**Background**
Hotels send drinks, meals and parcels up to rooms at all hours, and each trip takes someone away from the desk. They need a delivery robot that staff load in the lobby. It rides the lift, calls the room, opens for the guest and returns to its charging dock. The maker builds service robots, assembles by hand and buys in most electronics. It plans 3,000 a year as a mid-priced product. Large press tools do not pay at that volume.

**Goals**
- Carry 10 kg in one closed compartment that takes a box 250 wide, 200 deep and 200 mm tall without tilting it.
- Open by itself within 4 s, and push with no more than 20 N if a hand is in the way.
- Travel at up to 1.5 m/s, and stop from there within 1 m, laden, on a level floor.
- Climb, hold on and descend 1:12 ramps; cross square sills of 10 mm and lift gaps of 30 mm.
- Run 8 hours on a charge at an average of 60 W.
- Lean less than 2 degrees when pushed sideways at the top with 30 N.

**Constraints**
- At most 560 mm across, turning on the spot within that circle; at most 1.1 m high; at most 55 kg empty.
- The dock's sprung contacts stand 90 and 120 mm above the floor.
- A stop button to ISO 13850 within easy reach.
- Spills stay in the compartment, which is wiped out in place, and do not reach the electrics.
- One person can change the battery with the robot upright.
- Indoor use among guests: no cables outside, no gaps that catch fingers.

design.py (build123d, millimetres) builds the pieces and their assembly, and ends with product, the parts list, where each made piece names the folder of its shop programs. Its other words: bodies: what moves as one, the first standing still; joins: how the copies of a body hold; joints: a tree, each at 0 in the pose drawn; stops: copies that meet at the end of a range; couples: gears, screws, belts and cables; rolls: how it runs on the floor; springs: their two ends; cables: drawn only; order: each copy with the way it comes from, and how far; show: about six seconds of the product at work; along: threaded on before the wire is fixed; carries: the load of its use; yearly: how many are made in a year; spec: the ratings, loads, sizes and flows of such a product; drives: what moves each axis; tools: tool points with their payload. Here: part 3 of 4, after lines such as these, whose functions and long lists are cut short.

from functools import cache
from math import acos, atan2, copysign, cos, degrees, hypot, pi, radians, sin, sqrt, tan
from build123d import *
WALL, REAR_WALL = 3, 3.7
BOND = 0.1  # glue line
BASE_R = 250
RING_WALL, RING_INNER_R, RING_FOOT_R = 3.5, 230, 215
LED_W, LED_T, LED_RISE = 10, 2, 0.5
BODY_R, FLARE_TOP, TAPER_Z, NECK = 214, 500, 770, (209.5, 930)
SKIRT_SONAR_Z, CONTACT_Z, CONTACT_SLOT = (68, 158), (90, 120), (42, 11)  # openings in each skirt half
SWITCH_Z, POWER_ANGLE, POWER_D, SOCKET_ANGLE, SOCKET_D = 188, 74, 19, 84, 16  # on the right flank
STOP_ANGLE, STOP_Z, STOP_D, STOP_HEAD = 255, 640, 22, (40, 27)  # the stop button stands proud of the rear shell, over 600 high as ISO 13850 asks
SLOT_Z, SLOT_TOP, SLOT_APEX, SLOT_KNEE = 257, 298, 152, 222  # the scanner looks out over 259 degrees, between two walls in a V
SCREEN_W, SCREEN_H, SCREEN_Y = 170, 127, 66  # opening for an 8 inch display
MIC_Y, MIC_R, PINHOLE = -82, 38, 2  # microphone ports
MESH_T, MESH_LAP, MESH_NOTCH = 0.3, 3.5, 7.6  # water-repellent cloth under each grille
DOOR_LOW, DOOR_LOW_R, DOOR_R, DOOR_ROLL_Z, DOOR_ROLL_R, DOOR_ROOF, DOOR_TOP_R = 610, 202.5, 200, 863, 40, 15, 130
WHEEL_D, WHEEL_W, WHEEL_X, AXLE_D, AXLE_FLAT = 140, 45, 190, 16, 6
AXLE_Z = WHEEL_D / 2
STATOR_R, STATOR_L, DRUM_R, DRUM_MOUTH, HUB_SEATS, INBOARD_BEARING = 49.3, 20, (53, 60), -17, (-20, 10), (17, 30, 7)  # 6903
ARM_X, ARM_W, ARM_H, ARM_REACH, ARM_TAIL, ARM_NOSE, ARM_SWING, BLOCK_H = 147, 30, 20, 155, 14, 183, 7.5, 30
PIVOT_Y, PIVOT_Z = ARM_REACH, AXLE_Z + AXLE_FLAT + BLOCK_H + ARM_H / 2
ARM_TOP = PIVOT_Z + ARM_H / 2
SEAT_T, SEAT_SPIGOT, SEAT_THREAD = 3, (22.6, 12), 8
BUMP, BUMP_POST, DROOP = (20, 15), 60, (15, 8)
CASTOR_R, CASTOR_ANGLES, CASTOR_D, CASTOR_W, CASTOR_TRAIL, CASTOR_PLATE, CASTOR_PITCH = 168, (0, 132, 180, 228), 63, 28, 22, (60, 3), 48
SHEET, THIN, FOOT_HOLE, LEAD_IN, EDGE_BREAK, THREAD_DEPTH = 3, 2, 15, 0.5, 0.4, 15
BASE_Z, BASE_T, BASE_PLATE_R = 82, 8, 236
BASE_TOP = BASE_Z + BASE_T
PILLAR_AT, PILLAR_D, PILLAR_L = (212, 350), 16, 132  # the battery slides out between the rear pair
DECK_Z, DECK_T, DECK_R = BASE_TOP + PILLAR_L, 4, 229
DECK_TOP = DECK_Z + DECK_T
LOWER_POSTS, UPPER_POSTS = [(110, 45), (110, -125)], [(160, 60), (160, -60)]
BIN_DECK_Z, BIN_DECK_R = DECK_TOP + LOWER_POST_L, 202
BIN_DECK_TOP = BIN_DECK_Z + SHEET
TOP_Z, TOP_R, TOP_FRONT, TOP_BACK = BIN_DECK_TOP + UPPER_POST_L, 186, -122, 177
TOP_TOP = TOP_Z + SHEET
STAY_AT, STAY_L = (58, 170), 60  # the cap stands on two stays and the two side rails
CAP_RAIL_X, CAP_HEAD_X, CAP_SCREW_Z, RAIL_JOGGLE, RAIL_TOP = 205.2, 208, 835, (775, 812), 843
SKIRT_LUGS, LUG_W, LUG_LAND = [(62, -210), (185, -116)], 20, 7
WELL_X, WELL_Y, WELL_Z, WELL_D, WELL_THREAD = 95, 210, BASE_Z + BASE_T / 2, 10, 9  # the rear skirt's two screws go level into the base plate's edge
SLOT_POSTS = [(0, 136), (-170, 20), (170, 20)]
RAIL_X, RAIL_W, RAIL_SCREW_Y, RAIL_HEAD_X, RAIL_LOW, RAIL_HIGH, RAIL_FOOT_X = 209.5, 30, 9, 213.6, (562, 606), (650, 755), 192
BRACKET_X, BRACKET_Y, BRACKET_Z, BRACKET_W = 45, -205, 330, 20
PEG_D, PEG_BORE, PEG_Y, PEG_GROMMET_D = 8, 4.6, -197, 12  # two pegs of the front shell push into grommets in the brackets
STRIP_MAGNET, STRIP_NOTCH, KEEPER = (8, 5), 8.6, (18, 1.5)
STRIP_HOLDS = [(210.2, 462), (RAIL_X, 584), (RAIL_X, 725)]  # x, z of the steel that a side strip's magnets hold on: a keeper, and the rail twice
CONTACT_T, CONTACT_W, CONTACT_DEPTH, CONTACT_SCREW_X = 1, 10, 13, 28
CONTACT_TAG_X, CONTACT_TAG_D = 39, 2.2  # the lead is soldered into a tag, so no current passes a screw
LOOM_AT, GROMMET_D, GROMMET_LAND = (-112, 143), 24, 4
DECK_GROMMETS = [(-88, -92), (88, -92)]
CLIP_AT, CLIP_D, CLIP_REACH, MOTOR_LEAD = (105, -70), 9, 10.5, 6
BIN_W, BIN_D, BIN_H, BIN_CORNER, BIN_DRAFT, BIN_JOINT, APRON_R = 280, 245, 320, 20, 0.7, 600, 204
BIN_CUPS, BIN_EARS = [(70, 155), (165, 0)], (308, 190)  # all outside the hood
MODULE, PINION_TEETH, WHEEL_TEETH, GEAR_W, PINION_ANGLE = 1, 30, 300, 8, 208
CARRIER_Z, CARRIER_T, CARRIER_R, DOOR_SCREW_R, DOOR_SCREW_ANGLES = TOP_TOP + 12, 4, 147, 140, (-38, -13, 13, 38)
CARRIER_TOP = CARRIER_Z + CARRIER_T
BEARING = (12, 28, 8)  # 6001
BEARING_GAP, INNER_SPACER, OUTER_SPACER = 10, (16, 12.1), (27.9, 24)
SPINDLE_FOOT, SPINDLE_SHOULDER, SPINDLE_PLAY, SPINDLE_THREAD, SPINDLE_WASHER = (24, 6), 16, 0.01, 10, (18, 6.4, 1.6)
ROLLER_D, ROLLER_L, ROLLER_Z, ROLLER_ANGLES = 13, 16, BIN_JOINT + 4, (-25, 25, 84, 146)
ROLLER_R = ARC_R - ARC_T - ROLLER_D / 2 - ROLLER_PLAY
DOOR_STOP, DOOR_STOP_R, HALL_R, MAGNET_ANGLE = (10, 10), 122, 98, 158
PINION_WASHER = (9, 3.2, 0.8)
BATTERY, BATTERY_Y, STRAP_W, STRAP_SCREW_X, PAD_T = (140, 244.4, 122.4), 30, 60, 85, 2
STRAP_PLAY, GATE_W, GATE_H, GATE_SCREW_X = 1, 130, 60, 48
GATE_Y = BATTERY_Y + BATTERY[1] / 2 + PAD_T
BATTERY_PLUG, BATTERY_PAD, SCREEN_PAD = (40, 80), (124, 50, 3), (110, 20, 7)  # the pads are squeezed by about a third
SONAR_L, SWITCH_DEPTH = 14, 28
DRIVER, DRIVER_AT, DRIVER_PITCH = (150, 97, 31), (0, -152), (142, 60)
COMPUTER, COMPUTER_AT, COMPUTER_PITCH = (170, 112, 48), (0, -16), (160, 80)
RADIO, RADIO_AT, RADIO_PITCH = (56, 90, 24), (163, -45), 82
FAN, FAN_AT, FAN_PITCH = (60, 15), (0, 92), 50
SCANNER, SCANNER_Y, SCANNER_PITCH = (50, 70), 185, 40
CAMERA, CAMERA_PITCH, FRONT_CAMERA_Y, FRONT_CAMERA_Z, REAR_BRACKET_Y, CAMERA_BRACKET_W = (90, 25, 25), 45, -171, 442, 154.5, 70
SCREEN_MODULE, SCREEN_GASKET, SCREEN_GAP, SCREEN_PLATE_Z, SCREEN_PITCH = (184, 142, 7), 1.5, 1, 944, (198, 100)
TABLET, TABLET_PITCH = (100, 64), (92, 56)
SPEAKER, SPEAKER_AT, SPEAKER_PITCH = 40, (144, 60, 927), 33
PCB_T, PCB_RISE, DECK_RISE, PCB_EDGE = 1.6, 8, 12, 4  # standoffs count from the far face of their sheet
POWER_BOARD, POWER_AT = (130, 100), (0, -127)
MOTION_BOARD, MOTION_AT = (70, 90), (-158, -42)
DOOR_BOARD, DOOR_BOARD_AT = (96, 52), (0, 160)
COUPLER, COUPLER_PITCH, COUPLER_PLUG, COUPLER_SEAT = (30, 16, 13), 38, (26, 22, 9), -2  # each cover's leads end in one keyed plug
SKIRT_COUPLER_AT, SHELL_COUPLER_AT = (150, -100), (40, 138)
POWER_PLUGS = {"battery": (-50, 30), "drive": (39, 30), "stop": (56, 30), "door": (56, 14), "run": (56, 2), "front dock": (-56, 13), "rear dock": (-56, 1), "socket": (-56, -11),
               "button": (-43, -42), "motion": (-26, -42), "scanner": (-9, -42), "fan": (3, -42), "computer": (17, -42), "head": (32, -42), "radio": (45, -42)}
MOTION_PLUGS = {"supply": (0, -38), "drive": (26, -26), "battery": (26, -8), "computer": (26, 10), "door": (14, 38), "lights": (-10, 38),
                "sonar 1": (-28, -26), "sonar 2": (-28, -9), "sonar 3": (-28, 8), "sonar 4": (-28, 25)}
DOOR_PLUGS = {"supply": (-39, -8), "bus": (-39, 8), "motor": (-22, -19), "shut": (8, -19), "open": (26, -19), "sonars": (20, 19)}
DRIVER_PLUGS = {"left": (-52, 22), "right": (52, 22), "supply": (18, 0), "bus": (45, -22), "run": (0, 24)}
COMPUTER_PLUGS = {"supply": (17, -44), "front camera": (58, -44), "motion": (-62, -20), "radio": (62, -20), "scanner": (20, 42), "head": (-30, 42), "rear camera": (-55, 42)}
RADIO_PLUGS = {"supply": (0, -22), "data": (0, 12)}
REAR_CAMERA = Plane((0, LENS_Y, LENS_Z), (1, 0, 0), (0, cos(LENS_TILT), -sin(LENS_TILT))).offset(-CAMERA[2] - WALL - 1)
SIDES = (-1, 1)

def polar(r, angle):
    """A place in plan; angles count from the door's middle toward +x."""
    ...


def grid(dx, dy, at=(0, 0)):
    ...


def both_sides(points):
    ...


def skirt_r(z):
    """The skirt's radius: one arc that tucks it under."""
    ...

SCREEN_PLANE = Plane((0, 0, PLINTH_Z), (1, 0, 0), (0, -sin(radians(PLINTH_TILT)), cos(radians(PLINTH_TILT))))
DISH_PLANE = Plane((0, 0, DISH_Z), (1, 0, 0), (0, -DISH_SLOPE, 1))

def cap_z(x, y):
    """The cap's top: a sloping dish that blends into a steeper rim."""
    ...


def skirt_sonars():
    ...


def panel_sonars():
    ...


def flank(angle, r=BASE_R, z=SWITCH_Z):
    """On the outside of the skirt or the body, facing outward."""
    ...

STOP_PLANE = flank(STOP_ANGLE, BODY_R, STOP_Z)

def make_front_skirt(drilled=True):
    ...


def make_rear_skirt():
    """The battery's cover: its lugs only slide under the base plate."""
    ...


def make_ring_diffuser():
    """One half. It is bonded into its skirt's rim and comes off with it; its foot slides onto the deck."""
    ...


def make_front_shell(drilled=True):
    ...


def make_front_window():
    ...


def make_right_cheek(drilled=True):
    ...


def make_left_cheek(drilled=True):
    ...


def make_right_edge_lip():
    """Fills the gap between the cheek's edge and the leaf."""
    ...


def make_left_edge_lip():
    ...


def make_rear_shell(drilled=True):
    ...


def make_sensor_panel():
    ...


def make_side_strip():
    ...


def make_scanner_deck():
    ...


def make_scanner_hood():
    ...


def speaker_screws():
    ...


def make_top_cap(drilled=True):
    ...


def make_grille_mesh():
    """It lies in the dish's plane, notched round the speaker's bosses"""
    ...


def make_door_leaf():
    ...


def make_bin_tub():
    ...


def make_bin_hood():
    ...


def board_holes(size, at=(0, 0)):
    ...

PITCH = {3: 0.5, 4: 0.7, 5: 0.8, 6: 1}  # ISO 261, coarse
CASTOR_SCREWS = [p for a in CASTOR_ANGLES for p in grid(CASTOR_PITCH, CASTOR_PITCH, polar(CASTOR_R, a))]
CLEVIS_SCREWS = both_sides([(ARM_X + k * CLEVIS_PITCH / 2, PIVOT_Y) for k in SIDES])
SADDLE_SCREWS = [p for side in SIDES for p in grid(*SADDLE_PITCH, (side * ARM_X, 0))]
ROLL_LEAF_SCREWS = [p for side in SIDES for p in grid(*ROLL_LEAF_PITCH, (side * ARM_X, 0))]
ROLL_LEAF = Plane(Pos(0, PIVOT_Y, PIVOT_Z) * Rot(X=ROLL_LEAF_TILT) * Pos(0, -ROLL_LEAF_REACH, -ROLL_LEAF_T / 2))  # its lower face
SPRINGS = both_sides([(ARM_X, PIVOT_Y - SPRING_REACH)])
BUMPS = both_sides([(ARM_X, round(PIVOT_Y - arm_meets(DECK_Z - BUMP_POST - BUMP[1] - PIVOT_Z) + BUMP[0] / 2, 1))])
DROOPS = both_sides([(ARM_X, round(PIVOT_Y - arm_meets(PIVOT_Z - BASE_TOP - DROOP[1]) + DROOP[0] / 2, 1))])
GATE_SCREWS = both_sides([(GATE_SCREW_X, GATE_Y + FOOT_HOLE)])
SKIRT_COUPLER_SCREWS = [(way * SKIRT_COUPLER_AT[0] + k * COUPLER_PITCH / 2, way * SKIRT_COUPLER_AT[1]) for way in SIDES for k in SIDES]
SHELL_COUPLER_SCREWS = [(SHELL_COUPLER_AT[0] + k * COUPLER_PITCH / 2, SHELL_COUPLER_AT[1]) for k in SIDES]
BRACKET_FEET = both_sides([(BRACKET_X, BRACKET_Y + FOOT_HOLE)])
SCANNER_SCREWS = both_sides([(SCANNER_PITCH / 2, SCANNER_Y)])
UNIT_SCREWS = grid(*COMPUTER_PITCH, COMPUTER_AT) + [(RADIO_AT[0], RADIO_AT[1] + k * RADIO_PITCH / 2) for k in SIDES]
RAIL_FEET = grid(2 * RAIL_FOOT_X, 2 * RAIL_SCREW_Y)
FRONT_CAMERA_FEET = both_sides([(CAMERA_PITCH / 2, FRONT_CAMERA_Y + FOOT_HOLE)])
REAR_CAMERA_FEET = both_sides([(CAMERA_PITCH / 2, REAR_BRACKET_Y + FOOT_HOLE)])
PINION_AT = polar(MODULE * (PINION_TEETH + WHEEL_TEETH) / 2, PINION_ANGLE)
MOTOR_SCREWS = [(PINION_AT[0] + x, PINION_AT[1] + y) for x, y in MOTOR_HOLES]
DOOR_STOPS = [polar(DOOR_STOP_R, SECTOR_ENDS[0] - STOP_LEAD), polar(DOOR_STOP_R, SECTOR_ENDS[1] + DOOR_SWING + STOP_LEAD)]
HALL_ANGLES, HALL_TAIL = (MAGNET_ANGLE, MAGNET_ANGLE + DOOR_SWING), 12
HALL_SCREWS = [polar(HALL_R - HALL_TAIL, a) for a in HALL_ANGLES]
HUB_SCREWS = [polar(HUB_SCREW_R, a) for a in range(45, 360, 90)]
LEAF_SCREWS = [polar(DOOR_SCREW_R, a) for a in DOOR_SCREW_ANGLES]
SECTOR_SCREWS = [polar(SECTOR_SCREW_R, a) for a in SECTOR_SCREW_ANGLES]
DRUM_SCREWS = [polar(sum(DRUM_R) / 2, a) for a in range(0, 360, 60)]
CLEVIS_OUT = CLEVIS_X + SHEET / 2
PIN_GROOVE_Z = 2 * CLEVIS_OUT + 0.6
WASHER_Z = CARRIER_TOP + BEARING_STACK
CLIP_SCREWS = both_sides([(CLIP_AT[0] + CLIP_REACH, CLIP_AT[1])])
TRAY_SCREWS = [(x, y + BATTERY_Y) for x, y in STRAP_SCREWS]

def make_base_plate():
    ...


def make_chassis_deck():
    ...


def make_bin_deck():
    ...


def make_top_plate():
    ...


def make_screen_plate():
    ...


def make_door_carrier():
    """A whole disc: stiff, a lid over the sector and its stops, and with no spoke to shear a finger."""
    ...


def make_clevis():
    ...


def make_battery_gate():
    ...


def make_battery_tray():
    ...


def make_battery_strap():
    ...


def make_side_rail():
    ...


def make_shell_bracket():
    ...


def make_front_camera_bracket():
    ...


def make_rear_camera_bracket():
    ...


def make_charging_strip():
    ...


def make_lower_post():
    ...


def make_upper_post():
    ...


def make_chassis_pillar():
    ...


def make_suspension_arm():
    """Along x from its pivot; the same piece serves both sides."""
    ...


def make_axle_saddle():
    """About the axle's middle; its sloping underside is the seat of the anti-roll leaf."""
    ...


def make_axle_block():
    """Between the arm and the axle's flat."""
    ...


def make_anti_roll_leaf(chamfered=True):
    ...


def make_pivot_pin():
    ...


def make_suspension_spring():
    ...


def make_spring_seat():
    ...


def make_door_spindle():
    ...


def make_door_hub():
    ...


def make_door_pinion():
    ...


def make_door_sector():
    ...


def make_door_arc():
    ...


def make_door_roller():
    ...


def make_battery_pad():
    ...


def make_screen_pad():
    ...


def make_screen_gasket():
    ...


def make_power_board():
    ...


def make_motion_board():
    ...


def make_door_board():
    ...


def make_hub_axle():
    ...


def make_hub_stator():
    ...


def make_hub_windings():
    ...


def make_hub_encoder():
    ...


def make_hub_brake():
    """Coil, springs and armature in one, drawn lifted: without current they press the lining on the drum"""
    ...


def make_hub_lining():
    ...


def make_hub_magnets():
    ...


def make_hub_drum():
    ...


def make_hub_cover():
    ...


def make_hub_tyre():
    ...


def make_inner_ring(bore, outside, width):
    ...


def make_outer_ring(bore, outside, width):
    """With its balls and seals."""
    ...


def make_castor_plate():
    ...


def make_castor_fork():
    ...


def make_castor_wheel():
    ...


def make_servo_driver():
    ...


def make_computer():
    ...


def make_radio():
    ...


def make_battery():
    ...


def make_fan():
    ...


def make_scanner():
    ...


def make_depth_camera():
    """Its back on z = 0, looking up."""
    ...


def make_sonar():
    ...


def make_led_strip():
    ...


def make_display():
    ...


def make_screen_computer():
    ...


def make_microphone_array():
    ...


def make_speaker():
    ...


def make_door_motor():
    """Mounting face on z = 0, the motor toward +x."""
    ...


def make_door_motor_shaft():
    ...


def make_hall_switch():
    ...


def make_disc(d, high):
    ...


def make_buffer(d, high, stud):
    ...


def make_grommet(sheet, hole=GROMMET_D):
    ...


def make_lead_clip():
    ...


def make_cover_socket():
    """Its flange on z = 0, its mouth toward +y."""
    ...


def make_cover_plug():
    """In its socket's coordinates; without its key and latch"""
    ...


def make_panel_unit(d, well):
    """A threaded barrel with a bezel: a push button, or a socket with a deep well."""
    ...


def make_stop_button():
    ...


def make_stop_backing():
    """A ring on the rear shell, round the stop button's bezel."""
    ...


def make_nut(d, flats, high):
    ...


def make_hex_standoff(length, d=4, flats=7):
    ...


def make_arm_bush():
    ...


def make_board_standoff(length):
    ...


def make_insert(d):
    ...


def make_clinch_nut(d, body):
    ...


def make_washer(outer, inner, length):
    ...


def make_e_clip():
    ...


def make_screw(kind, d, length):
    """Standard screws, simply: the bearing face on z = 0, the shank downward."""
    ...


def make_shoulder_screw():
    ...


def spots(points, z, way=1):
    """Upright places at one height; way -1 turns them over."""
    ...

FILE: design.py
def facing(at, way):
    return Location(Plane(at, (0, 1, 0) if way[0] else (1, 0, 0), way))


def rail_screws(ways, heights, head=RAIL_HEAD_X):
    return [facing((side * head, way * RAIL_SCREW_Y, z), (side, 0, 0)) for side in SIDES for way in ways for z in heights]


def flank_nut(plane, flats, r=BASE_R, wall=WALL):
    """Behind a cover, its edges on the curved wall."""
    return Location(plane) * Pos(Z=sqrt((r - wall) ** 2 - (flats / 2) ** 2) - r - 3)


HALVES = [Rot(Z=0), Rot(Z=180)]
HUBS = [Location(Plane((side * WHEEL_X, 0, AXLE_Z), (0, 0, 1), (side, 0, 0))) for side in SIDES]
PIVOTS = [Pos(side * ARM_X, PIVOT_Y, PIVOT_Z) for side in SIDES]
CASTORS = [polar(CASTOR_R, a) for a in CASTOR_ANGLES]
CONTACTS = [half * facing((0, CONTACT_DEPTH - skirt_r(z), z), (0, -1, 0)) for half in HALVES for z in CONTACT_Z]
SONARS = [half * facing(at, (0, -1, 0)) for half in HALVES for at in skirt_sonars()] + [facing(at, (0, 1, 0)) for at in panel_sonars()]
CAMERAS = [facing((0, FRONT_CAMERA_Y, FRONT_CAMERA_Z), (0, -1, 0)), Location(REAR_CAMERA)]
ROLLERS = [polar(ROLLER_R, a) for a in ROLLER_ANGLES]
DECK_STANDOFFS = board_holes(POWER_BOARD, POWER_AT) + board_holes(MOTION_BOARD, MOTION_AT)
BATTERY_Z, TABLET_Z = BASE_TOP + THIN, SCREEN_PLATE_Z + THIN - PCB_RISE - PCB_T
MESH = Pos(*PINION_AT) * Rot(Z=PINION_ANGLE - 180)
PIVOT_BEARINGS = [Pos(Z=CARRIER_TOP + k * (BEARING[2] + BEARING_GAP)) for k in (0, 1)]
COUPLERS = [half * Pos(*SKIRT_COUPLER_AT, DECK_Z) * Rot(X=180) for half in HALVES] + [Pos(*SHELL_COUPLER_AT, TOP_Z) * Rot(Y=180)]
UNDER_DISH = Location(DISH_PLANE) * Pos(Z=-WALL - BOND)

# name: (standard, diameter, length, {what it holds: places}); machine screws carry a thread-locking patch
SCREWS = {
    "Button screw M6x10": ("ISO7380", 6, 10, {"castors": spots(CASTOR_SCREWS, BASE_Z - CASTOR_PLATE[1], -1), "clevises": spots(CLEVIS_SCREWS, BASE_TOP + SHEET),
                                             "roll leaf": [Location(ROLL_LEAF) * at for at in spots(ROLL_LEAF_SCREWS, 0, -1)],
                                             "spindle foot": spots([(0, 0)], TOP_Z - SPINDLE_WASHER[2], -1), "spindle head": spots([(0, 0)], WASHER_Z + SPINDLE_WASHER[2])}),
    "Button screw M6x16": ("ISO7380", 6, 16, {"pillars": spots(grid(*PILLAR_AT), BASE_Z, -1), "deck": spots(grid(*PILLAR_AT), DECK_TOP)}),
    "Cap screw M6x65": ("ISO4762", 6, 65, {"saddles": spots(SADDLE_SCREWS, ARM_TOP)}),  # tightened to 3 N m
    "Button screw M5x10": ("ISO7380", 5, 10, {"front skirt": spots(both_sides(SKIRT_LUGS), BASE_Z - WALL, -1), "tray": spots(TRAY_SCREWS, BATTERY_Z + THIN), "gate": spots(GATE_SCREWS, BASE_TOP + SHEET)}),
    "Button screw M5x16": ("ISO7380", 5, 16, {"lower posts": spots(both_sides(LOWER_POSTS), DECK_Z, -1), "bin deck": spots(both_sides(LOWER_POSTS), BIN_DECK_TOP),
                                             "upper posts": spots(both_sides(UPPER_POSTS), BIN_DECK_Z, -1), "top plate": spots(both_sides(UPPER_POSTS), TOP_TOP)}),
    "Pan screw M4x8": ("ISO7045", 4, 8, {"brackets": spots(BRACKET_FEET, DECK_TOP + THIN), "lead clips": spots(CLIP_SCREWS, BASE_TOP + THIN)}),
    "Pan screw M4x10": ("ISO7045", 4, 10, {"driver": spots(grid(*DRIVER_PITCH, DRIVER_AT), BASE_TOP + SHEET), "slot": spots(SLOT_POSTS, SLOT_Z + WALL), "tub": spots(both_sides(BIN_CUPS), BIN_DECK_TOP + WALL),
                                          "hub": spots(HUB_SCREWS, CARRIER_Z, -1), "stays": spots(both_sides([STAY_AT]), TOP_Z, -1),
                                          "rear skirt": [facing((side * WELL_X, WELL_Y + WALL, WELL_Z), (0, 1, 0)) for side in SIDES]}),
    "Pan screw M4x20": ("ISO7045", 4, 20, {"fan": spots(grid(FAN_PITCH, FAN_PITCH, FAN_AT), DECK_TOP + FAN[1])}),

    "Pan screw M3x6": ("ISO7045", 3, 6, {"skirt sockets": spots(SKIRT_COUPLER_SCREWS, DECK_Z - THIN, -1), "shell socket": spots(SHELL_COUPLER_SCREWS, TOP_Z - THIN, -1),
                                        "pinion": spots([PINION_AT], CARRIER_Z + PINION_WASHER[2]), "rails": spots(RAIL_FEET, BIN_DECK_Z, -1),
                                        "front bracket": spots(FRONT_CAMERA_FEET, BIN_DECK_TOP), "rear bracket": spots(REAR_CAMERA_FEET, TOP_Z, -1)}),
    "Pan screw M3x8": ("ISO7045", 3, 8, {"hub covers": [hub * at for hub in HUBS for at in spots(DRUM_SCREWS, DRUM_MOUTH - 3, -1)],
                                        "scanner": spots(SCANNER_SCREWS, DECK_Z, -1), "units": spots(UNIT_SCREWS, DECK_TOP + SHEET), "boards": spots(DECK_STANDOFFS, DECK_Z + DECK_RISE + PCB_T),
                                        "door board": spots(board_holes(DOOR_BOARD, DOOR_BOARD_AT), BIN_DECK_Z + PCB_RISE + PCB_T),
                                        "cameras": [camera * at for camera in CAMERAS for at in spots(both_sides([(CAMERA_PITCH / 2, 0)]), -SHEET, -1)],
                                        "lower seats": spots(SPRINGS, ARM_TOP + SEAT_T), "upper seats": spots(SPRINGS, DECK_Z - SEAT_T, -1), "door motor": spots(MOTOR_SCREWS, TOP_TOP),
                                        "hall": spots(HALL_SCREWS, TOP_TOP + 5), "screen computer": spots(grid(*TABLET_PITCH, (0, SCREEN_Y)), TABLET_Z, -1)}),
    "Countersunk screw M3x6": ("ISO10642", 3, 6, {"cap": rail_screws(SIDES, [CAP_SCREW_Z], CAP_HEAD_X)}),
    "Countersunk screw M3x8": ("ISO10642", 3, 8, {"front shell": rail_screws([-1], RAIL_LOW), "cheeks": rail_screws([-1], RAIL_HIGH), "rear shell": rail_screws([1], RAIL_LOW + RAIL_HIGH)}),
    "Tapping screw 2.9x9.5": ("TAPPING", 2.9, 9.5, {"contacts": [strip * at for strip in CONTACTS for at in spots(both_sides([(CONTACT_SCREW_X, 0)]), -CONTACT_T, -1)],
                                                   "screen plate": spots(grid(*SCREEN_PITCH, (0, SCREEN_Y)), SCREEN_PLATE_Z, -1), "speakers": spots(speaker_screws(), SPEAKER_AT[2] - 1.5, -1),
                                                   "sector": spots(SECTOR_SCREWS, CARRIER_TOP)}),
    "Tapping screw 3.5x13": ("TAPPING", 3.5, 13, {"leaf": spots(LEAF_SCREWS, CARRIER_Z, -1), "bin hood": spots(grid(*BIN_EARS), BIN_JOINT - WALL, -1)}),
}


def screws(name):
    *size, uses = SCREWS[name]
    screw = make_screw(*size)
    return [at * screw for places in uses.values() for at in places]


def copies(piece, places):
    return [at * piece for at in places]


if __name__ == "__main__":
    assembly = Compound(children=[
        Pos(Z=BASE_Z) * make_base_plate(),  # Base plate-1
        *copies(make_castor_plate(), spots(CASTORS, BASE_Z)),  # Castor plate
        *copies(make_castor_fork(), spots(CASTORS, BASE_Z)),  # Castor fork
        *copies(make_castor_wheel(), [facing((x, y - CASTOR_TRAIL, CASTOR_D / 2), (1, 0, 0)) for x, y in CASTORS]),  # Castor wheel
        *copies(make_clevis(), [at * Rot(X=180) for at in PIVOTS]),  # Clevis
        *copies(make_suspension_arm(), [at * Rot(Z=-90) for at in PIVOTS]),  # Suspension arm
        *copies(make_arm_bush(), [at * facing((k * ARM_W / 2, 0, 0), (k, 0, 0)) for at in PIVOTS for k in SIDES]),  # Arm bush
        *copies(make_pivot_pin(), [at * facing((side * CLEVIS_OUT, 0, 0), (-side, 0, 0)) for at, side in zip(PIVOTS, SIDES)]),  # Pivot pin
        *copies(make_e_clip(), [at * facing((side * (CLEVIS_OUT - PIN_GROOVE_Z), 0, 0), (-side, 0, 0)) * Rot(Z=90 * side) for at, side in zip(PIVOTS, SIDES)]),  # Pin clip
        *copies(make_axle_block(), spots(both_sides([(ARM_X, 0)]), AXLE_Z + AXLE_FLAT)),  # Axle block
        *copies(make_axle_saddle(), spots(both_sides([(ARM_X, 0)]), AXLE_Z)),  # Axle saddle
        Location(ROLL_LEAF) * make_anti_roll_leaf(),  # Anti roll leaf-1
        *copies(make_spring_seat(), spots(SPRINGS, ARM_TOP) + spots(SPRINGS, DECK_Z, -1)),  # Spring seat
        *copies(make_suspension_spring(), spots(SPRINGS, ARM_TOP + SEAT_T)),  # Suspension spring
        *copies(make_hex_standoff(BUMP_POST, 6, 13), spots(BUMPS, DECK_Z, -1)),  # Bump post
        *copies(make_buffer(*BUMP, 6), spots(BUMPS, DECK_Z - BUMP_POST, -1)),  # Bump stop
        *copies(make_buffer(*DROOP, 4), spots(DROOPS, BASE_TOP)),  # Droop stop
        *copies(make_hub_axle(), HUBS),  # Hub motor axle
        *copies(make_hub_stator(), HUBS),  # Hub motor stator
        *copies(make_hub_windings(), HUBS),  # Hub motor windings
        *copies(make_hub_encoder(), HUBS),  # Hub motor encoder
        *copies(make_hub_brake(), HUBS),  # Hub motor brake
        *copies(make_hub_lining(), HUBS),  # Hub motor brake lining
        *copies(make_inner_ring(*INBOARD_BEARING), [hub * Pos(Z=HUB_SEATS[0]) for hub in HUBS]),  # Inboard bearing inner ring
        *copies(make_outer_ring(*INBOARD_BEARING), [hub * Pos(Z=HUB_SEATS[0]) for hub in HUBS]),  # Inboard bearing outer ring
        *copies(make_inner_ring(*BEARING), [hub * Pos(Z=HUB_SEATS[1]) for hub in HUBS]),  # Outboard bearing inner ring
        *copies(make_outer_ring(*BEARING), [hub * Pos(Z=HUB_SEATS[1]) for hub in HUBS]),  # Outboard bearing outer ring
        *copies(make_hub_magnets(), HUBS),  # Hub motor magnets
        *copies(make_hub_drum(), HUBS),  # Hub motor drum
        *copies(make_hub_cover(), HUBS),  # Hub motor cover
        *copies(make_hub_tyre(), HUBS),  # Tyre
        Pos(*DRIVER_AT, BASE_TOP) * make_servo_driver(),  # Servo driver-1
        Pos(0, BATTERY_Y, BASE_TOP) * make_battery_tray(),  # Battery tray-1
        Pos(0, BATTERY_Y, BATTERY_Z) * make_battery(),  # Battery-1
        facing((0, GATE_Y, BASE_TOP + GATE_H - BATTERY_PAD[1] / 2 - 2), (0, -1, 0)) * make_battery_pad(),  # Battery pad-1
        Pos(0, BATTERY_Y, BATTERY_Z) * make_battery_strap(),  # Battery strap-1
        Pos(0, GATE_Y, BASE_TOP) * make_battery_gate(),  # Battery gate-1
        *copies(make_lead_clip(), [Pos(*at, BASE_TOP) * half for at, half in zip(both_sides([CLIP_AT]), HALVES[::-1])]),  # Lead clip
        *copies(make_chassis_pillar(), spots(grid(*PILLAR_AT), BASE_TOP)),  # Chassis pillar
        Pos(Z=DECK_Z) * make_chassis_deck(),  # Chassis deck-1
        *copies(make_board_standoff(DECK_RISE), spots(DECK_STANDOFFS, DECK_Z)),  # Deck standoff
        *copies(make_board_standoff(PCB_RISE), spots(board_holes(DOOR_BOARD, DOOR_BOARD_AT), BIN_DECK_Z) + spots(grid(*TABLET_PITCH, (0, SCREEN_Y)), SCREEN_PLATE_Z + THIN, -1)),  # Board standoff
        *copies(make_grommet(DECK_T), spots(DECK_GROMMETS, DECK_Z)),  # Deck grommet
        *copies(make_grommet(SHEET), spots([LOOM_AT], BIN_DECK_Z) + spots([LOOM_AT], TOP_Z)),  # Loom grommet
        Pos(*POWER_AT, DECK_Z + DECK_RISE) * make_power_board(),  # Power board-1
        Pos(*MOTION_AT, DECK_Z + DECK_RISE) * make_motion_board(),  # Motion board-1
        Pos(*COMPUTER_AT, DECK_TOP) * make_computer(),  # Navigation computer-1
        Pos(*RADIO_AT, DECK_TOP) * make_radio(),  # Radio-1
        Pos(*FAN_AT, DECK_TOP) * make_fan(),  # Fan-1
        Pos(0, SCANNER_Y, DECK_TOP) * make_scanner(),  # Laser scanner-1
        *copies(make_ring_diffuser(), HALVES),  # Ring diffuser
        *copies(make_cover_socket(), COUPLERS),  # Cover socket
        *copies(make_cover_plug(), COUPLERS),  # Cover plug
        *copies(make_led_strip(), [half * Pos(Z=DECK_TOP) for half in HALVES]),  # LED strip
        *copies(make_hex_standoff(SLOT_Z - WALL - DECK_TOP), spots(SLOT_POSTS, DECK_TOP)),  # Slot standoff
        Pos() * make_scanner_deck(),  # Scanner deck-1
        Pos() * make_scanner_hood(),  # Scanner hood-1
        *copies(make_shell_bracket(), spots(both_sides([(BRACKET_X, BRACKET_Y)]), DECK_TOP)),  # Shell bracket
        *copies(make_grommet(THIN, PEG_GROMMET_D), [facing((side * BRACKET_X, BRACKET_Y + THIN, BRACKET_Z), (0, -1, 0)) for side in SIDES]),  # Peg grommet
        *copies(make_lower_post(), spots(both_sides(LOWER_POSTS), DECK_TOP)),  # Lower post
        Pos(Z=BIN_DECK_Z) * make_bin_deck(),  # Bin deck-1
        *copies(make_clinch_nut(4, 7.9), spots(both_sides(BIN_CUPS), BIN_DECK_Z, -1)),  # Clinch nut
        *copies(make_upper_post(), spots(both_sides(UPPER_POSTS), BIN_DECK_TOP)),  # Upper post
        *copies(make_side_rail(), [half * Pos(Z=BIN_DECK_TOP) for half in HALVES]),  # Side rail
        Pos(*DOOR_BOARD_AT, BIN_DECK_Z + PCB_RISE) * make_door_board(),  # Door board-1
        Pos(0, FRONT_CAMERA_Y, BIN_DECK_Z) * make_front_camera_bracket(),  # Front camera bracket-1
        Pos(Z=TOP_TOP) * make_rear_camera_bracket(),  # Rear camera bracket-1
        *copies(make_depth_camera(), CAMERAS),  # Depth camera
        Pos() * make_bin_tub(),  # Bin tub-1
        Pos() * make_bin_hood(),  # Bin hood-1
        *copies(make_insert(5), spots(ROLLERS, ROLLER_Z)),  # Roller insert
        *copies(make_door_roller(), spots(ROLLERS, ROLLER_Z)),  # Door roller
        *copies(make_shoulder_screw(), spots(ROLLERS, ROLLER_Z)),  # Shoulder screw
        Pos(Z=TOP_Z) * make_top_plate(),  # Top plate-1
        Pos(*PINION_AT, TOP_Z) * make_door_motor(),  # Door motor-1
        MESH * Pos(Z=TOP_Z) * make_door_motor_shaft(),  # Door motor shaft-1
        MESH * Pos(Z=CARRIER_Z - GEAR_W) * make_door_pinion(),  # Door pinion-1
        Pos(*PINION_AT, CARRIER_Z) * make_washer(*PINION_WASHER),  # Pinion washer-1
        Pos(Z=TOP_TOP) * make_door_spindle(),  # Door spindle-1
        *copies(make_buffer(*DOOR_STOP, 3), spots(DOOR_STOPS, TOP_TOP)),  # Door stop
        *copies(make_hall_switch(), [Rot(Z=a) * Pos(0, -HALL_R, TOP_TOP) for a in HALL_ANGLES]),  # Hall sensor
        *copies(make_inner_ring(*BEARING), PIVOT_BEARINGS),  # Door bearing inner ring
        *copies(make_outer_ring(*BEARING), PIVOT_BEARINGS),  # Door bearing outer ring
        Pos(Z=CARRIER_TOP + BEARING[2]) * make_washer(*INNER_SPACER, BEARING_GAP),  # Inner spacer-1
        Pos(Z=CARRIER_TOP + BEARING[2]) * make_washer(*OUTER_SPACER, BEARING_GAP),  # Outer spacer-1
        Pos(Z=CARRIER_TOP) * make_door_hub(),  # Door hub-1
        Pos(Z=CARRIER_Z) * make_door_carrier(),  # Door carrier-1
        Pos(Z=CARRIER_Z - GEAR_W) * make_door_sector(),  # Door sector-1
        Pos(*polar(HALL_R, MAGNET_ANGLE), CARRIER_Z - 3) * make_disc(6, 3),  # Door magnet-1
        Pos() * make_door_leaf(),  # Door leaf-1
        Pos(Z=DOOR_LOW) * make_door_arc(),  # Door arc-1
        *copies(make_washer(*SPINDLE_WASHER), [Pos(Z=WASHER_Z), Pos(Z=TOP_Z - SPINDLE_WASHER[2])]),  # Spindle washer
        *copies(make_hex_standoff(STAY_L), spots(both_sides([STAY_AT]), TOP_TOP + STAY_L, -1)),  # Cap stay
        *copies(make_insert(4), spots(both_sides([STAY_AT]), TOP_TOP + STAY_L, -1)),  # Cap insert
        Pos() * make_top_cap(),  # Top cap-1
        Location(SCREEN_PLANE) * Pos(0, SCREEN_Y, -WALL - SCREEN_GASKET) * make_screen_gasket(),  # Screen gasket-1
        Location(SCREEN_PLANE) * Pos(0, SCREEN_Y, -WALL - SCREEN_GAP - SCREEN_MODULE[2]) * make_display(),  # Touchscreen-1
        Pos(0, SCREEN_Y, SCREEN_PLATE_Z + THIN) * make_screen_pad(),  # Screen pad-1
        Pos(0, SCREEN_Y, SCREEN_PLATE_Z) * make_screen_plate(),  # Screen plate-1
        Pos(0, SCREEN_Y, TABLET_Z) * make_screen_computer(),  # Screen computer-1
        UNDER_DISH * Pos(Y=MIC_Y) * make_microphone_array(),  # Microphone array-1
        *copies(make_grille_mesh(), [UNDER_DISH * Rot(Y=180), UNDER_DISH * Pos(Z=-MESH_T)]),  # Grille mesh
        *copies(make_speaker(), [Pos(*at) for at in both_sides([SPEAKER_AT])]),  # Speaker
        Pos() * make_left_cheek(),  # Left cheek-1
        Pos() * make_right_cheek(),  # Right cheek-1
        Pos() * make_left_edge_lip(),  # Left edge lip-1
        Pos() * make_right_edge_lip(),  # Right edge lip-1
        Pos() * make_front_shell(),  # Front shell-1
        Pos() * make_front_window(),  # Front window-1
        Pos() * make_rear_shell(),  # Rear shell-1
        Pos() * make_sensor_panel(),  # Sensor panel-1
        *copies(make_side_strip(), [Rot(Z=90 * side) for side in SIDES]),  # Side strip
        *copies(make_disc(*STRIP_MAGNET), [facing((side * x, 0, z), (side, 0, 0)) for side in SIDES for x, z in STRIP_HOLDS]),  # Strip magnet
        *copies(make_disc(*KEEPER), [facing((side * x, 0, z), (-side, 0, 0)) for side in SIDES for x, z in STRIP_HOLDS[:1]]),  # Magnet keeper
        HALVES[0] * make_front_skirt(),  # Front skirt-1
        HALVES[1] * make_rear_skirt(),  # Rear skirt-1
        *copies(make_charging_strip(), CONTACTS),  # Charging strip
        *copies(make_sonar(), SONARS),  # Range sensor
        Location(flank(POWER_ANGLE)) * make_panel_unit(POWER_D, 0.5),  # Power switch-1
        flank_nut(flank(POWER_ANGLE), POWER_D + 3) * make_nut(POWER_D, POWER_D + 3, 3),  # Panel nut M19-1
        Location(flank(SOCKET_ANGLE)) * make_panel_unit(SOCKET_D, 8),  # Charging socket-1
        flank_nut(flank(SOCKET_ANGLE), SOCKET_D + 3) * make_nut(SOCKET_D, SOCKET_D + 3, 3),  # Panel nut M16-1
        Location(STOP_PLANE) * make_stop_button(),  # Emergency stop-1
        Pos() * make_stop_backing(),  # Stop backing-1
        flank_nut(STOP_PLANE, STOP_D + 5, BODY_R, REAR_WALL) * make_nut(STOP_D, STOP_D + 5, 3),  # Panel nut M22-1
        *screws("Button screw M6x10"),  # Button screw M6x10
        *screws("Button screw M6x16"),  # Button screw M6x16
        *screws("Cap screw M6x65"),  # Cap screw M6x65
        *screws("Button screw M5x10"),  # Button screw M5x10
        *screws("Button screw M5x16"),  # Button screw M5x16
        *screws("Pan screw M4x8"),  # Pan screw M4x8
        *screws("Pan screw M4x10"),  # Pan screw M4x10
        *screws("Pan screw M4x20"),  # Pan screw M4x20
        *screws("Pan screw M3x6"),  # Pan screw M3x6
        *screws("Pan screw M3x8"),  # Pan screw M3x8
        *screws("Countersunk screw M3x6"),  # Countersunk screw M3x6
        *screws("Countersunk screw M3x8"),  # Countersunk screw M3x8
        *screws("Tapping screw 2.9x9.5"),  # Tapping screw 2.9x9.5
        *screws("Tapping screw 3.5x13"),  # Tapping screw 3.5x13
    ])


# ---- Harness

def lead(d, *corners, finish="black rubber", body="frame"):
    """A cable along straight runs, each corner rounded to four diameters where there is room."""
    points = [Vector(p) for p in corners]
    ways = [(b - a).normalized() for a, b in zip(points, points[1:])]
    cuts = [0, *(4 * d * tan(radians(a.get_angle(b)) / 2) for a, b in zip(ways, ways[1:])), 0]
    room = [min(1, ((b - a).length - 0.5) / max(u + v, 0.1)) for a, b, u, v in zip(points, points[1:], cuts, cuts[1:])]
    through = [(points[0], ways[0])]
    for k in range(1, len(points) - 1):
        cut = cuts[k] * min(room[k - 1], room[k])
        through += [(points[k] - ways[k - 1] * cut, ways[k - 1]), (points[k] + ways[k] * cut, ways[k])]
    through.append((points[-1], ways[-1]))
    return {"d": d, "finish": finish, "through": [["frame" if k else body, list(at), list(way)] for k, (at, way) in enumerate(through)]}


SOCKETS = {"power": (POWER_AT, POWER_PLUGS, DECK_Z + DECK_RISE + PCB_T), "motion": (MOTION_AT, MOTION_PLUGS, DECK_Z + DECK_RISE + PCB_T),
           "door": (DOOR_BOARD_AT, DOOR_PLUGS, BIN_DECK_Z + PCB_RISE + PCB_T), "driver": (DRIVER_AT, DRIVER_PLUGS, BASE_TOP + DRIVER[2] - 3),
           "computer": (COMPUTER_AT, COMPUTER_PLUGS, DECK_TOP + COMPUTER[2] - 3), "radio": (RADIO_AT, RADIO_PLUGS, DECK_TOP + RADIO[2] - 3)}


def out_of(unit, plug, z, aside=0):
    """From a socket straight up to z."""
    (x, y), plugs, face = SOCKETS[unit]
    return [(x + plugs[plug][0] + aside, y + plugs[plug][1], height) for height in (face, z)]


def into(unit, plug, z, aside=0):
    return out_of(unit, plug, z, aside)[::-1]


def riser(at, place, z0, z1):
    """An upright run through a grommet, at a place counted in eighths of a turn round its bore, or in the middle."""
    x, y = (0, 0) if place is None else polar(6.2, 45 * place)
    return [(at[0] + x, at[1] + y, z) for z in (z0, z1)]


def behind(place, *depths, x=0):
    return [tuple((place * Pos(x, 0, -depth)).position) for depth in depths]


def to_plug(k, pin, *way):
    """A cover's lead along its slack loop, in the coordinates of socket k, and into one place of the plug."""
    back, middle = COUPLER_SEAT + COUPLER_PLUG[1], COUPLER[2] / 2
    u, v = 6 * (pin // 2) - 9, 4 * (pin % 2) - 2
    return [tuple((COUPLERS[k] * Pos(at)).position) for at in [*[(x + u / 2, y + u / 3, z + v) for x, y, z in way], (u, back + 22, middle + v), (u, back, middle + v)]]


def from_socket(k, pin, z):
    """From one place of socket k straight down to z."""
    x, y, face = (COUPLERS[k] * Pos(7 * (pin // 2) - 7, 6 * (pin % 2) - 3, COUPLER[2])).position
    return [(x, y, face), (x, y, z)]


def cover_leads(red):
    """From the skirts and the rear shell to their plugs, with slack for each cover to stand 260 off."""
    skirt_loop, shell_loop = [(-115, 112, 36), (-42, 100, 66), (30, 44, 66), (36, 34, 116), (54, 4, 116), (40, 30, 24)], [(-30, 18, 225), (-62, 12, 225), (-62, 12, 150), (-20, 18, 50)]
    cables = [lead(4, *behind(Location(flank(angle)), SWITCH_DEPTH, 60), *to_plug(0, pin, *skirt_loop[2:])) for angle, pin in ((POWER_ANGLE, 6), (SOCKET_ANGLE, 7))]
    for k, strip in enumerate(CONTACTS):  # upper strips plus, lower strips minus
        cables.append(lead(3, *behind(strip, CONTACT_T, 14 + 6 * (k % 2), x=CONTACT_TAG_X), *to_plug(k // 2, k % 2, *skirt_loop), finish=red if k % 2 else "black rubber"))
    for k, sonar in enumerate(SONARS[:4]):
        start = behind(sonar, SONAR_L, SONAR_L + 9)
        cables.append(lead(2, *start, (*start[1][:2], 180 + 3 * (k % 2)), *to_plug(k // 2, 2 + k % 2, *skirt_loop)))
    for k in (0, 1):
        strip_end = polar(RING_INNER_R + 2.2, 84 + 180 * k)
        cables.append(lead(2, (*strip_end, DECK_TOP + LED_RISE), (*strip_end, 208), (*polar(224, 62 + 180 * k), 208), *to_plug(k, 4, *skirt_loop[2:])))
    cables += [lead(2, *behind(sonar, SONAR_L, 45), *to_plug(2, k, *shell_loop)) for k, sonar in enumerate(SONARS[4:])]
    under_stop = [behind(Location(STOP_PLANE), SWITCH_DEPTH - 7, x=-drop)[0] for drop in (STOP_D / 2 - 1, 27)]
    round_loom = [(*polar(199, angle), 616) for angle in (240, 219)]  # between the loom and the rear shell
    return cables + [lead(4, *under_stop, *round_loom, (-50, 175, 616), *to_plug(2, 6, *shell_loop))]


def harness():
    left, right = DECK_GROMMETS
    red, back, plug_z = "red plastic", BATTERY_Y + BATTERY[1] / 2 + 4, BATTERY_Z + BATTERY_PLUG[1]
    tablet_z, tablet_back, tablet_side = TABLET_Z - 5, SCREEN_Y + TABLET[1] / 2, TABLET[0] / 2 - 9
    on_plate, motor_end = TOP_TOP + 1.3, (PINION_AT[0] + 62.5, PINION_AT[1], TOP_Z - 13)
    (clip_x, clip_y), clip_z = CLIP_AT, BASE_TOP + CLIP_D / 2
    slack = [(0, AXLE_Z), (0, 138), (clip_y + 28, 138), (clip_y + 28, clip_z), (clip_y - 32, clip_z), (clip_y - 55, 148)]
    cables = [lead(MOTOR_LEAD, (side * (ARM_X - ARM_W / 2 + 2), 0, AXLE_Z), *[(side * clip_x, y, z) for y, z in slack], *into("driver", name, 148), body=f"{name} arm")
              for side, name in zip(SIDES, ("left", "right"))]
    cables += [
        lead(7, (-BATTERY_PLUG[0], back, plug_z), (-BATTERY_PLUG[0], back + 30, plug_z), (left[0], back + 30, plug_z), *riser(left, None, plug_z, 280), *into("power", "battery", 280), finish=red),
        lead(3, (BATTERY_PLUG[0], back, plug_z), (BATTERY_PLUG[0], back + 20, plug_z), (84, back + 20, plug_z), *riser(right, 5, plug_z, 300), *into("motion", "battery", 300)),
        lead(7, *out_of("power", "drive", 280), *riser(right, None, 280, 188), *into("driver", "supply", 188), finish=red),
        lead(3, *out_of("motion", "drive", 305), *riser(right, 7, 305, 160), *into("driver", "bus", 160)),
        lead(3, *out_of("power", "run", 266), *riser(right, 6, 266, 150), *into("driver", "run", 150)),
        lead(4, *from_socket(0, 1, 190), *riser(right, 1, 190, 290), *into("power", "button", 290)),
        lead(4, *from_socket(0, 0, 185), *riser(right, 2, 185, 295), *into("power", "socket", 295)),
        lead(4, *from_socket(0, 3, 180), *riser(right, 0, 180, 274), *into("power", "front dock", 274), finish=red),
        lead(4, *from_socket(1, 0, 190), (-98, 85, 190), *riser(left, 4, 190, 268), *into("power", "rear dock", 268), finish=red),
        lead(4, *from_socket(2, 0, 720), *riser(LOOM_AT, None, 700, 440), *into("power", "stop", 330), finish=red),
        lead(4, *from_socket(2, 4, 760), *riser(LOOM_AT, 3.5, 740, 584), (-76, 182, 584), *into("door", "sonars", 584)),
        lead(4, *out_of("power", "computer", 310), *into("computer", "supply", 310)),
        lead(3, *out_of("power", "motion", 266), (-135, -150, 266), *into("motion", "supply", 266)),
        lead(3, *out_of("power", "radio", 270), (140, -145, 270), *into("radio", "supply", 270)),
        lead(2.5, *out_of("power", "fan", 286), (3, 51, 286), (3, 51, DECK_TOP + 6), (3, FAN_AT[1] - FAN[0] / 2, DECK_TOP + 6)),
        lead(3, *out_of("power", "scanner", 283), (-14, 75, 283), (-14, 75, 246), (-14, SCANNER_Y - SCANNER[0] / 2, 246)),
        lead(4, *out_of("computer", "scanner", 292), (14, 80, 292), (14, 80, 246), (14, SCANNER_Y - SCANNER[0] / 2, 246)),
        lead(3, *out_of("computer", "motion", 290), *into("motion", "computer", 290)),
        lead(4, *out_of("computer", "radio", 292), *into("radio", "data", 292)),
        lead(4, *out_of("computer", "front camera", 340), (68, FRONT_CAMERA_Y - 8, 405), *behind(CAMERAS[0], -8, x=68), *behind(CAMERAS[0], -8, x=CAMERA[0] / 2)),
        lead(4, *out_of("power", "door", 325), *riser(LOOM_AT, 1, 400, 574), (-70, 133, 574), *into("door", "supply", 574), finish=red),
        lead(3, *out_of("motion", "door", 320), (-140, 75, 350), *riser(LOOM_AT, 3, 390, 578), (-76, 178, 578), *into("door", "bus", 578)),
        lead(4, *out_of("power", "head", 335), *riser(LOOM_AT, 7, 420, tablet_z), (-30, 128, tablet_z), (-30, tablet_back, tablet_z)),
        lead(4, *out_of("computer", "head", 325), *riser(LOOM_AT, 6, 380, tablet_z + 6), (-10, 140, tablet_z + 3), (-10, tablet_back, tablet_z)),
        lead(4, *out_of("computer", "rear camera", 320), *riser(LOOM_AT, 5, 365, 924), *behind(CAMERAS[1], 22, 0, x=-39)),
        lead(3, *out_of("door", "motor", 582), (-70, 136, 582), *riser(LOOM_AT, 2, 582, 825), (motor_end[0] + 18, motor_end[1], 825), (motor_end[0] + 18, *motor_end[1:]), motor_end),
        lead(2, (0, MIC_Y + MIC_R + 3, cap_z(0, MIC_Y + MIC_R) - 4.5), (0, -30, 927), (-26, -10, 927), (-26, 15, tablet_z - 2), (-26, SCREEN_Y - TABLET[1] / 2, tablet_z - 2)),
        lead(0.4, (74, SCREEN_Y - 15, SCREEN_PLATE_Z + 6), (74, SCREEN_Y - 15, tablet_z), (tablet_side, SCREEN_Y - 15, tablet_z)),
    ]
    for k, (grommet, place) in enumerate(((right, 3), (left, 5))):  # each skirt's two range sensors and its LED strip
        for j, (pin, plug, aside) in enumerate(((2, f"sonar {2 * k + 1}", 0), (4, f"sonar {2 * k + 2}", 0), (5, "lights", 5 * k - 2.5))):
            low, high = 194 + 2 * j, 309 + 2 * j - 12 * k
            cables.append(lead(2, *from_socket(k, pin, low), *[(-104, 80, low)] * k, *riser(grommet, place + 0.5 * j, low, high), *into("motion", plug, high, aside)))
    for k, (angle, plug) in enumerate(zip(HALL_ANGLES, ("shut", "open"))):
        cables.append(lead(2, (*polar(HALL_R + 6, angle), on_plate), (*polar(HALL_R + 18, angle), on_plate), (-104, 118, on_plate), (-107, 126, on_plate + 5), *riser(LOOM_AT, 0.6 * k, on_plate + 5, 586 + 3 * k),
                           (-70, 132, 586 + 3 * k), *into("door", plug, 586 + 3 * k)))
    for side in SIDES:
        for y, colour in ((SPEAKER_AT[1] - 1.5, red), (SPEAKER_AT[1] + 1.5, "black rubber")):
            corners = [(SPEAKER_AT[0] - 12, SPEAKER_AT[2] - 8), (90, SPEAKER_AT[2] - 8), (65, tablet_z), (tablet_side, tablet_z)]
            cables.append(lead(1.3, *[(side * x, y, z) for x, z in corners], finish=colour))
    return cables + cover_leads(red)


# ---- Order of assembly

ABOVE, BELOW, FRONT, REAR = (0, 0, 1), (0, 0, -1), (0, -1, 0), (0, 1, 0)
HUB_FIXED = ("Hub motor axle", "Hub motor stator", "Hub motor windings", "Hub motor encoder", "Hub motor brake", "Inboard bearing inner ring", "Outboard bearing inner ring")
HUB_TURNING = ("Hub motor drum", "Hub motor magnets", "Hub motor brake lining", "Hub motor cover", "Tyre", "Inboard bearing outer ring", "Outboard bearing outer ring")


def numbered(piece, first, last):
    return [f"{piece}-{n}" for n in range(first, last + 1)]


def holding(use, share=0, shares=1):
    """The names of the screws for one use, or of an equal share of them."""
    for name, (*_, uses) in SCREWS.items():
        before = 0
        for key, places in uses.items():
            if key == use:
                count = len(places) // shares
                return numbered(name, before + share * count + 1, before + (share + 1) * count)
            before += len(places)

def put(names, way=None, travel=30):
    return {"put": [names] if isinstance(names, str) else names, **({"from": list(way), "travel": travel} if way else {})}


def group(name, way, travel, *steps):
    return [{"group": name, "steps": list(steps)}, put(f"@{name}", way, travel)]


def from_sides(use):
    return [put(holding(use, k, 2), (side, 0, 0)) for k, side in enumerate(SIDES)]


def running_gear():
    steps = [put("Base plate-1"), *[put([f"Castor {part}-{n}" for part in ("plate", "fork", "wheel")], BELOW) for n in range(1, 5)], put(holding("castors"), BELOW, 90),
             put(numbered("Clevis", 1, 2), ABOVE), put(holding("clevises"), ABOVE, 60), put(numbered("Droop stop", 1, 2), ABOVE)]
    for k, side in enumerate(SIDES):
        n, outboard, inboard = k + 1, (side, 0, 0), (-side, 0, 0)
        steps += [{"group": f"hub motor {n}", "steps": [put([f"{part}-{n}" for part in HUB_FIXED + HUB_TURNING]), put(holding("hub covers", k, 2), inboard)]}]  # sold with its screws in
        steps += group(f"arm {n}", ABOVE, 120, put(f"Suspension arm-{n}"), put(f"Arm bush-{2 * n - 1}", (-1, 0, 0)), put(f"Arm bush-{2 * n}", (1, 0, 0)),
                       put(f"Spring seat-{n}", ABOVE), put(holding("lower seats", k, 2), ABOVE), put(f"Axle block-{n}", BELOW), put(f"@hub motor {n}", BELOW),
                       put(f"Axle saddle-{n}", BELOW), put(holding("saddles", k, 2), ABOVE, 70))
        steps += [put(f"Pivot pin-{n}", outboard, 60), put(f"Pin clip-{n}", ABOVE), put(f"Suspension spring-{n}", ABOVE, 60)]
    return steps + [put("Anti roll leaf-1", BELOW, 60), put(holding("roll leaf"), -ROLL_LEAF.z_dir)]


def chassis():
    return [put("Servo driver-1", ABOVE), put(holding("driver"), ABOVE), put(numbered("Lead clip", 1, 2), ABOVE), put(holding("lead clips"), ABOVE),
            put(numbered("Chassis pillar", 1, 4), ABOVE), put(holding("pillars"), BELOW),
            put("Battery tray-1", ABOVE), put("Battery strap-1", ABOVE), put(holding("tray"), ABOVE), put("Battery-1", REAR, 350),
            *group("gate", REAR, 90, put("Battery gate-1"), put("Battery pad-1", FRONT)), put(holding("gate"), ABOVE),
            *group("deck", ABOVE, 90, put("Chassis deck-1"), put(numbered("Deck standoff", 1, 8), BELOW), put(numbered("Deck grommet", 1, 2), ABOVE), put("Laser scanner-1", ABOVE), put(holding("scanner"), BELOW),
                   put(numbered("Spring seat", 3, 4) + numbered("Bump post", 1, 2) + numbered("Cover socket", 1, 2), BELOW),
                   put(holding("upper seats") + holding("skirt sockets") + numbered("Bump stop", 1, 2), BELOW),
                   put(numbered("Slot standoff", 1, 3), ABOVE), put(["Power board-1", "Motion board-1", "Navigation computer-1", "Radio-1", "Fan-1", "Shell bracket-1", "Shell bracket-2"], ABOVE),
                   put(holding("boards") + holding("units") + holding("fan") + holding("brackets"), ABOVE), put(numbered("Peg grommet", 1, 2), FRONT),
                   put(numbered("Lower post", 1, 4), ABOVE), put(holding("lower posts"), BELOW)),
            put(holding("deck"), ABOVE),
            put("Scanner deck-1", ABOVE, 320), put("Scanner hood-1", ABOVE, 320), put(holding("slot"), ABOVE, 60)]


def upper_frame():
    lens = tuple(REAR_CAMERA.z_dir)
    bearing = lambda n: put([f"Door bearing inner ring-{n}", f"Door bearing outer ring-{n}"], BELOW)
    return [{"group": "front camera", "steps": [put("Front camera bracket-1"), put("Depth camera-1", FRONT), put(holding("cameras", 0, 2), REAR)]},
            *group("bin deck", ABOVE, 140, put("Bin deck-1"), put(numbered("Clinch nut", 1, 4) + numbered("Board standoff", 1, 4), BELOW), put("Loom grommet-1", ABOVE),
                   put("Door board-1", ABOVE), put(holding("door board"), ABOVE), put(numbered("Upper post", 1, 4), ABOVE), put(holding("upper posts"), BELOW),
                   put("@front camera", BELOW), put(holding("front bracket"), ABOVE)),
            put(holding("bin deck"), ABOVE),
            *group("bin", ABOVE, 350, put("Bin tub-1"), put(numbered("Roller insert", 1, 4), ABOVE), put(numbered("Door roller", 1, 4), ABOVE), put(numbered("Shoulder screw", 1, 4), ABOVE),
                   put("Bin hood-1", ABOVE), put(holding("bin hood"), BELOW)),
            put(holding("tub"), ABOVE, 80), put("Side rail-1", (1, 0, 0)), put("Side rail-2", (-1, 0, 0)), put(holding("rails"), BELOW),
            *group("top plate", ABOVE, 60, put("Top plate-1"), put(["Door motor-1", "Door motor shaft-1"], BELOW), put(holding("door motor"), ABOVE), put("Door pinion-1", ABOVE),
                   put("Pinion washer-1", ABOVE), put(holding("pinion"), ABOVE), put("Cover socket-3", BELOW), put(holding("shell socket"), BELOW),
                   put("Door spindle-1", ABOVE), put("Spindle washer-2", BELOW), put(holding("spindle foot"), BELOW), put(numbered("Door stop", 1, 2) + ["Loom grommet-2"], ABOVE),
                   put(numbered("Hall sensor", 1, 2), ABOVE), put(holding("hall"), ABOVE)),
            put(holding("top plate"), ABOVE),
            *group("door", ABOVE, 320, put("Door hub-1"), bearing(2), put(["Inner spacer-1", "Outer spacer-1"], BELOW), bearing(1), put("Door carrier-1", BELOW), put(holding("hub"), BELOW),
                   put(["Door sector-1", "Door magnet-1"], BELOW), put(holding("sector"), ABOVE), put("Door leaf-1", ABOVE), put(holding("leaf"), BELOW), put("Door arc-1", BELOW)),
            put("Spindle washer-1", ABOVE), put(holding("spindle head"), ABOVE),
            *group("rear camera", ABOVE, 60, put("Rear camera bracket-1"), put("Depth camera-2", lens), put(holding("cameras", 1, 2), [-v for v in lens])), put(holding("rear bracket"), BELOW),
            {"group": "screen plate", "steps": [put("Screen plate-1"), put(numbered("Board standoff", 5, 8), ABOVE), put("Screen computer-1", BELOW), put(holding("screen computer"), BELOW), put("Screen pad-1", ABOVE)]},
            *group("cap", ABOVE, 120, put("Top cap-1"), put("Screen gasket-1", BELOW, 150), put("Touchscreen-1", BELOW, 150), put("@screen plate", BELOW, 150), put(holding("screen plate"), BELOW),
                   put(numbered("Grille mesh", 1, 2), BELOW, 130), put(["Microphone array-1", "Speaker-1", "Speaker-2"], BELOW, 120), put(holding("speakers"), BELOW),
                   put(numbered("Cap insert", 1, 2), BELOW), put(numbered("Cap stay", 1, 2), BELOW)),
            *from_sides("cap"), put(holding("stays"), BELOW)]


def covers():
    """Each wired cover is plugged in while it stands off on the slack of its leads, and then pushed home."""
    on_flank = lambda unit, nut, angle: [put(unit, (*polar(1, angle), 0), 40), put(nut, (*polar(-1, angle), 0), 40)]
    dock = lambda k, way: [put(numbered("Charging strip", 2 * k + 1, 2 * k + 2) + numbered("Range sensor", 2 * k + 1, 2 * k + 2), way), put(holding("contacts", k, 2), way)]
    ring = lambda n: group(f"ring {n}", ABOVE, 30, put(f"Ring diffuser-{n}"), put(f"LED strip-{n}", BELOW))
    strip = lambda n, side: group(f"strip {n}", (side, 0, 0), 30, put(f"Side strip-{n}"), put(numbered("Strip magnet", 3 * n - 2, 3 * n), (-side, 0, 0)))
    return [*group("left cheek", FRONT, 220, put("Left cheek-1"), put("Left edge lip-1", REAR)),
            *group("right cheek", FRONT, 220, put("Right cheek-1"), put("Right edge lip-1", REAR)), *from_sides("cheeks"),
            *group("front", FRONT, 260, put("Front shell-1"), put("Front window-1", REAR)), *from_sides("front shell"),
            put("Cover plug-3", REAR),
            *group("rear", REAR, 260, put("Rear shell-1"), put("Sensor panel-1", FRONT), put(numbered("Range sensor", 5, 8), FRONT),
                   put("Magnet keeper-1", (1, 0, 0)), put("Magnet keeper-2", (-1, 0, 0)), put("Stop backing-1", (*polar(1, STOP_ANGLE), 0)),
                   *on_flank("Emergency stop-1", "Panel nut M22-1", STOP_ANGLE)),
            *from_sides("rear shell"), *strip(1, -1), *strip(2, 1),
            put("Cover plug-1", FRONT),
            *group("front skirt", FRONT, 260, put("Front skirt-1"), *dock(0, REAR), *on_flank("Power switch-1", "Panel nut M19-1", POWER_ANGLE),
                   *on_flank("Charging socket-1", "Panel nut M16-1", SOCKET_ANGLE), *ring(1)),
            put(holding("front skirt"), BELOW, 70), put("Cover plug-2", REAR),
            *group("rear skirt", REAR, 260, put("Rear skirt-1"), *dock(1, FRONT), *ring(2)), put(holding("rear skirt"), REAR, 40)]


# ---- The product

def made(material, finish, *names):
    return {name: {"folder": name.lower().replace(" ", "_"), "material": material, "finish": finish} for name in names}


def bought(name, material, finish, grams, *threads):
    return {"bought": name, "material": material, "finish": finish, "grams": grams, **({"threads": list(threads)} if threads else {})}


def thread(male, d, z0, z1, at=(0, 0)):
    return {"male": male, "d": d, "pitch": PITCH.get(d, 1), "from": [*at, z0], "to": [*at, z1]}


def hinge(name, on, at, axis, **more):
    return {"name": name, "type": "hinge", "on": on, "moves": name, "at": list(at), "axis": list(axis), **more}


def castors_at(angle):
    return {f"castor fork {n}": angle for n in range(1, 5)}


HUB_MOTOR = "hub servo motor 24 V 150 W, 140 mm wheel, 5 N m, 1024-line encoder, spring-applied brake 5 N m"
CASTOR = "swivel castor, top plate 60 x 60, 63 x 28 polyurethane, 60 kg"
DOOR_MOTOR = "worm gear motor 24 V 60 rpm, 0.28 N m, 46 x 32, shaft 6 mm tapped M3, with Hall encoder"
CONNECTOR = "keyed latching connector, 16 poles, 9 A, flanged socket and cable plug"
WHEEL_NAMES = (("left", 1), ("right", 2))

product = {
    "name": "Hotel delivery robot",
    "yearly": 3000,
    "pieces": {
        **made("ABS", "#f2f0f2 plastic", "Front skirt", "Rear skirt", "Top cap", "Scanner deck", "Scanner hood"),
        **made("ABS", "#d9d6de plastic", "Front shell", "Rear shell", "Left cheek", "Right cheek", "Sensor panel", "Bin tub", "Bin hood"),
        **made("ABS", "#26262a plastic", "Side strip"),
        **made("PC", "#08090c plastic", "Door leaf"),
        **made("PC", "#c2c5d2 plastic", "Front window"),
        **made("PC", "#d4fff0 plastic", "Ring diffuser"),
        **made("PA6", "black plastic", "Spring seat"),
        **made("free-cutting steel 11SMnPb30", "blackened steel", "Door pinion"),
        **made("acetal (POM)", "white plastic", "Door sector", "Door roller"),
        **made("mild steel S235", "zinc steel", "Base plate", "Chassis deck", "Top plate", "Clevis", "Battery tray", "Battery strap", "Battery gate",
               "Side rail", "Shell bracket", "Front camera bracket", "Rear camera bracket"),
        **made("free-cutting steel 11SMnPb30", "zinc steel", "Chassis pillar", "Pivot pin", "Door spindle"),
        **made("aluminium 5052-H32", "aluminium", "Bin deck", "Door carrier", "Door arc", "Screen plate"),
        **made("aluminium 6063-T6", "aluminium", "Lower post", "Upper post"),
        **made("aluminium 6061-T6", "aluminium", "Suspension arm", "Axle block", "Axle saddle", "Door hub"),
        **made("spring steel", "steel", "Suspension spring"),
        **made("spring steel", "blackened steel", "Anti roll leaf"),
        **made("fabric", "#b8b0a4 fabric", "Grille mesh"),
        **made("brass C260", "nickel", "Charging strip"),
        **made("foam", "black foam", "Battery pad", "Screen pad", "Screen gasket"),
        **made("FR4", "green", "Power board", "Motion board", "Door board"),
        "Hub motor axle": bought(HUB_MOTOR, "steel", "steel", 110),
        "Hub motor stator": bought(HUB_MOTOR, "steel", "steel", 850),
        "Hub motor windings": bought(HUB_MOTOR, "copper", "copper", 280),
        "Hub motor encoder": bought(HUB_MOTOR, "FR4", "green plastic", 10),
        "Hub motor brake": bought(HUB_MOTOR, "steel", "blackened steel", 200),
        "Hub motor brake lining": bought(HUB_MOTOR, "phenolic", "dark grey plastic", 7),
        "Hub motor magnets": bought(HUB_MOTOR, "steel", "nickel", 150),
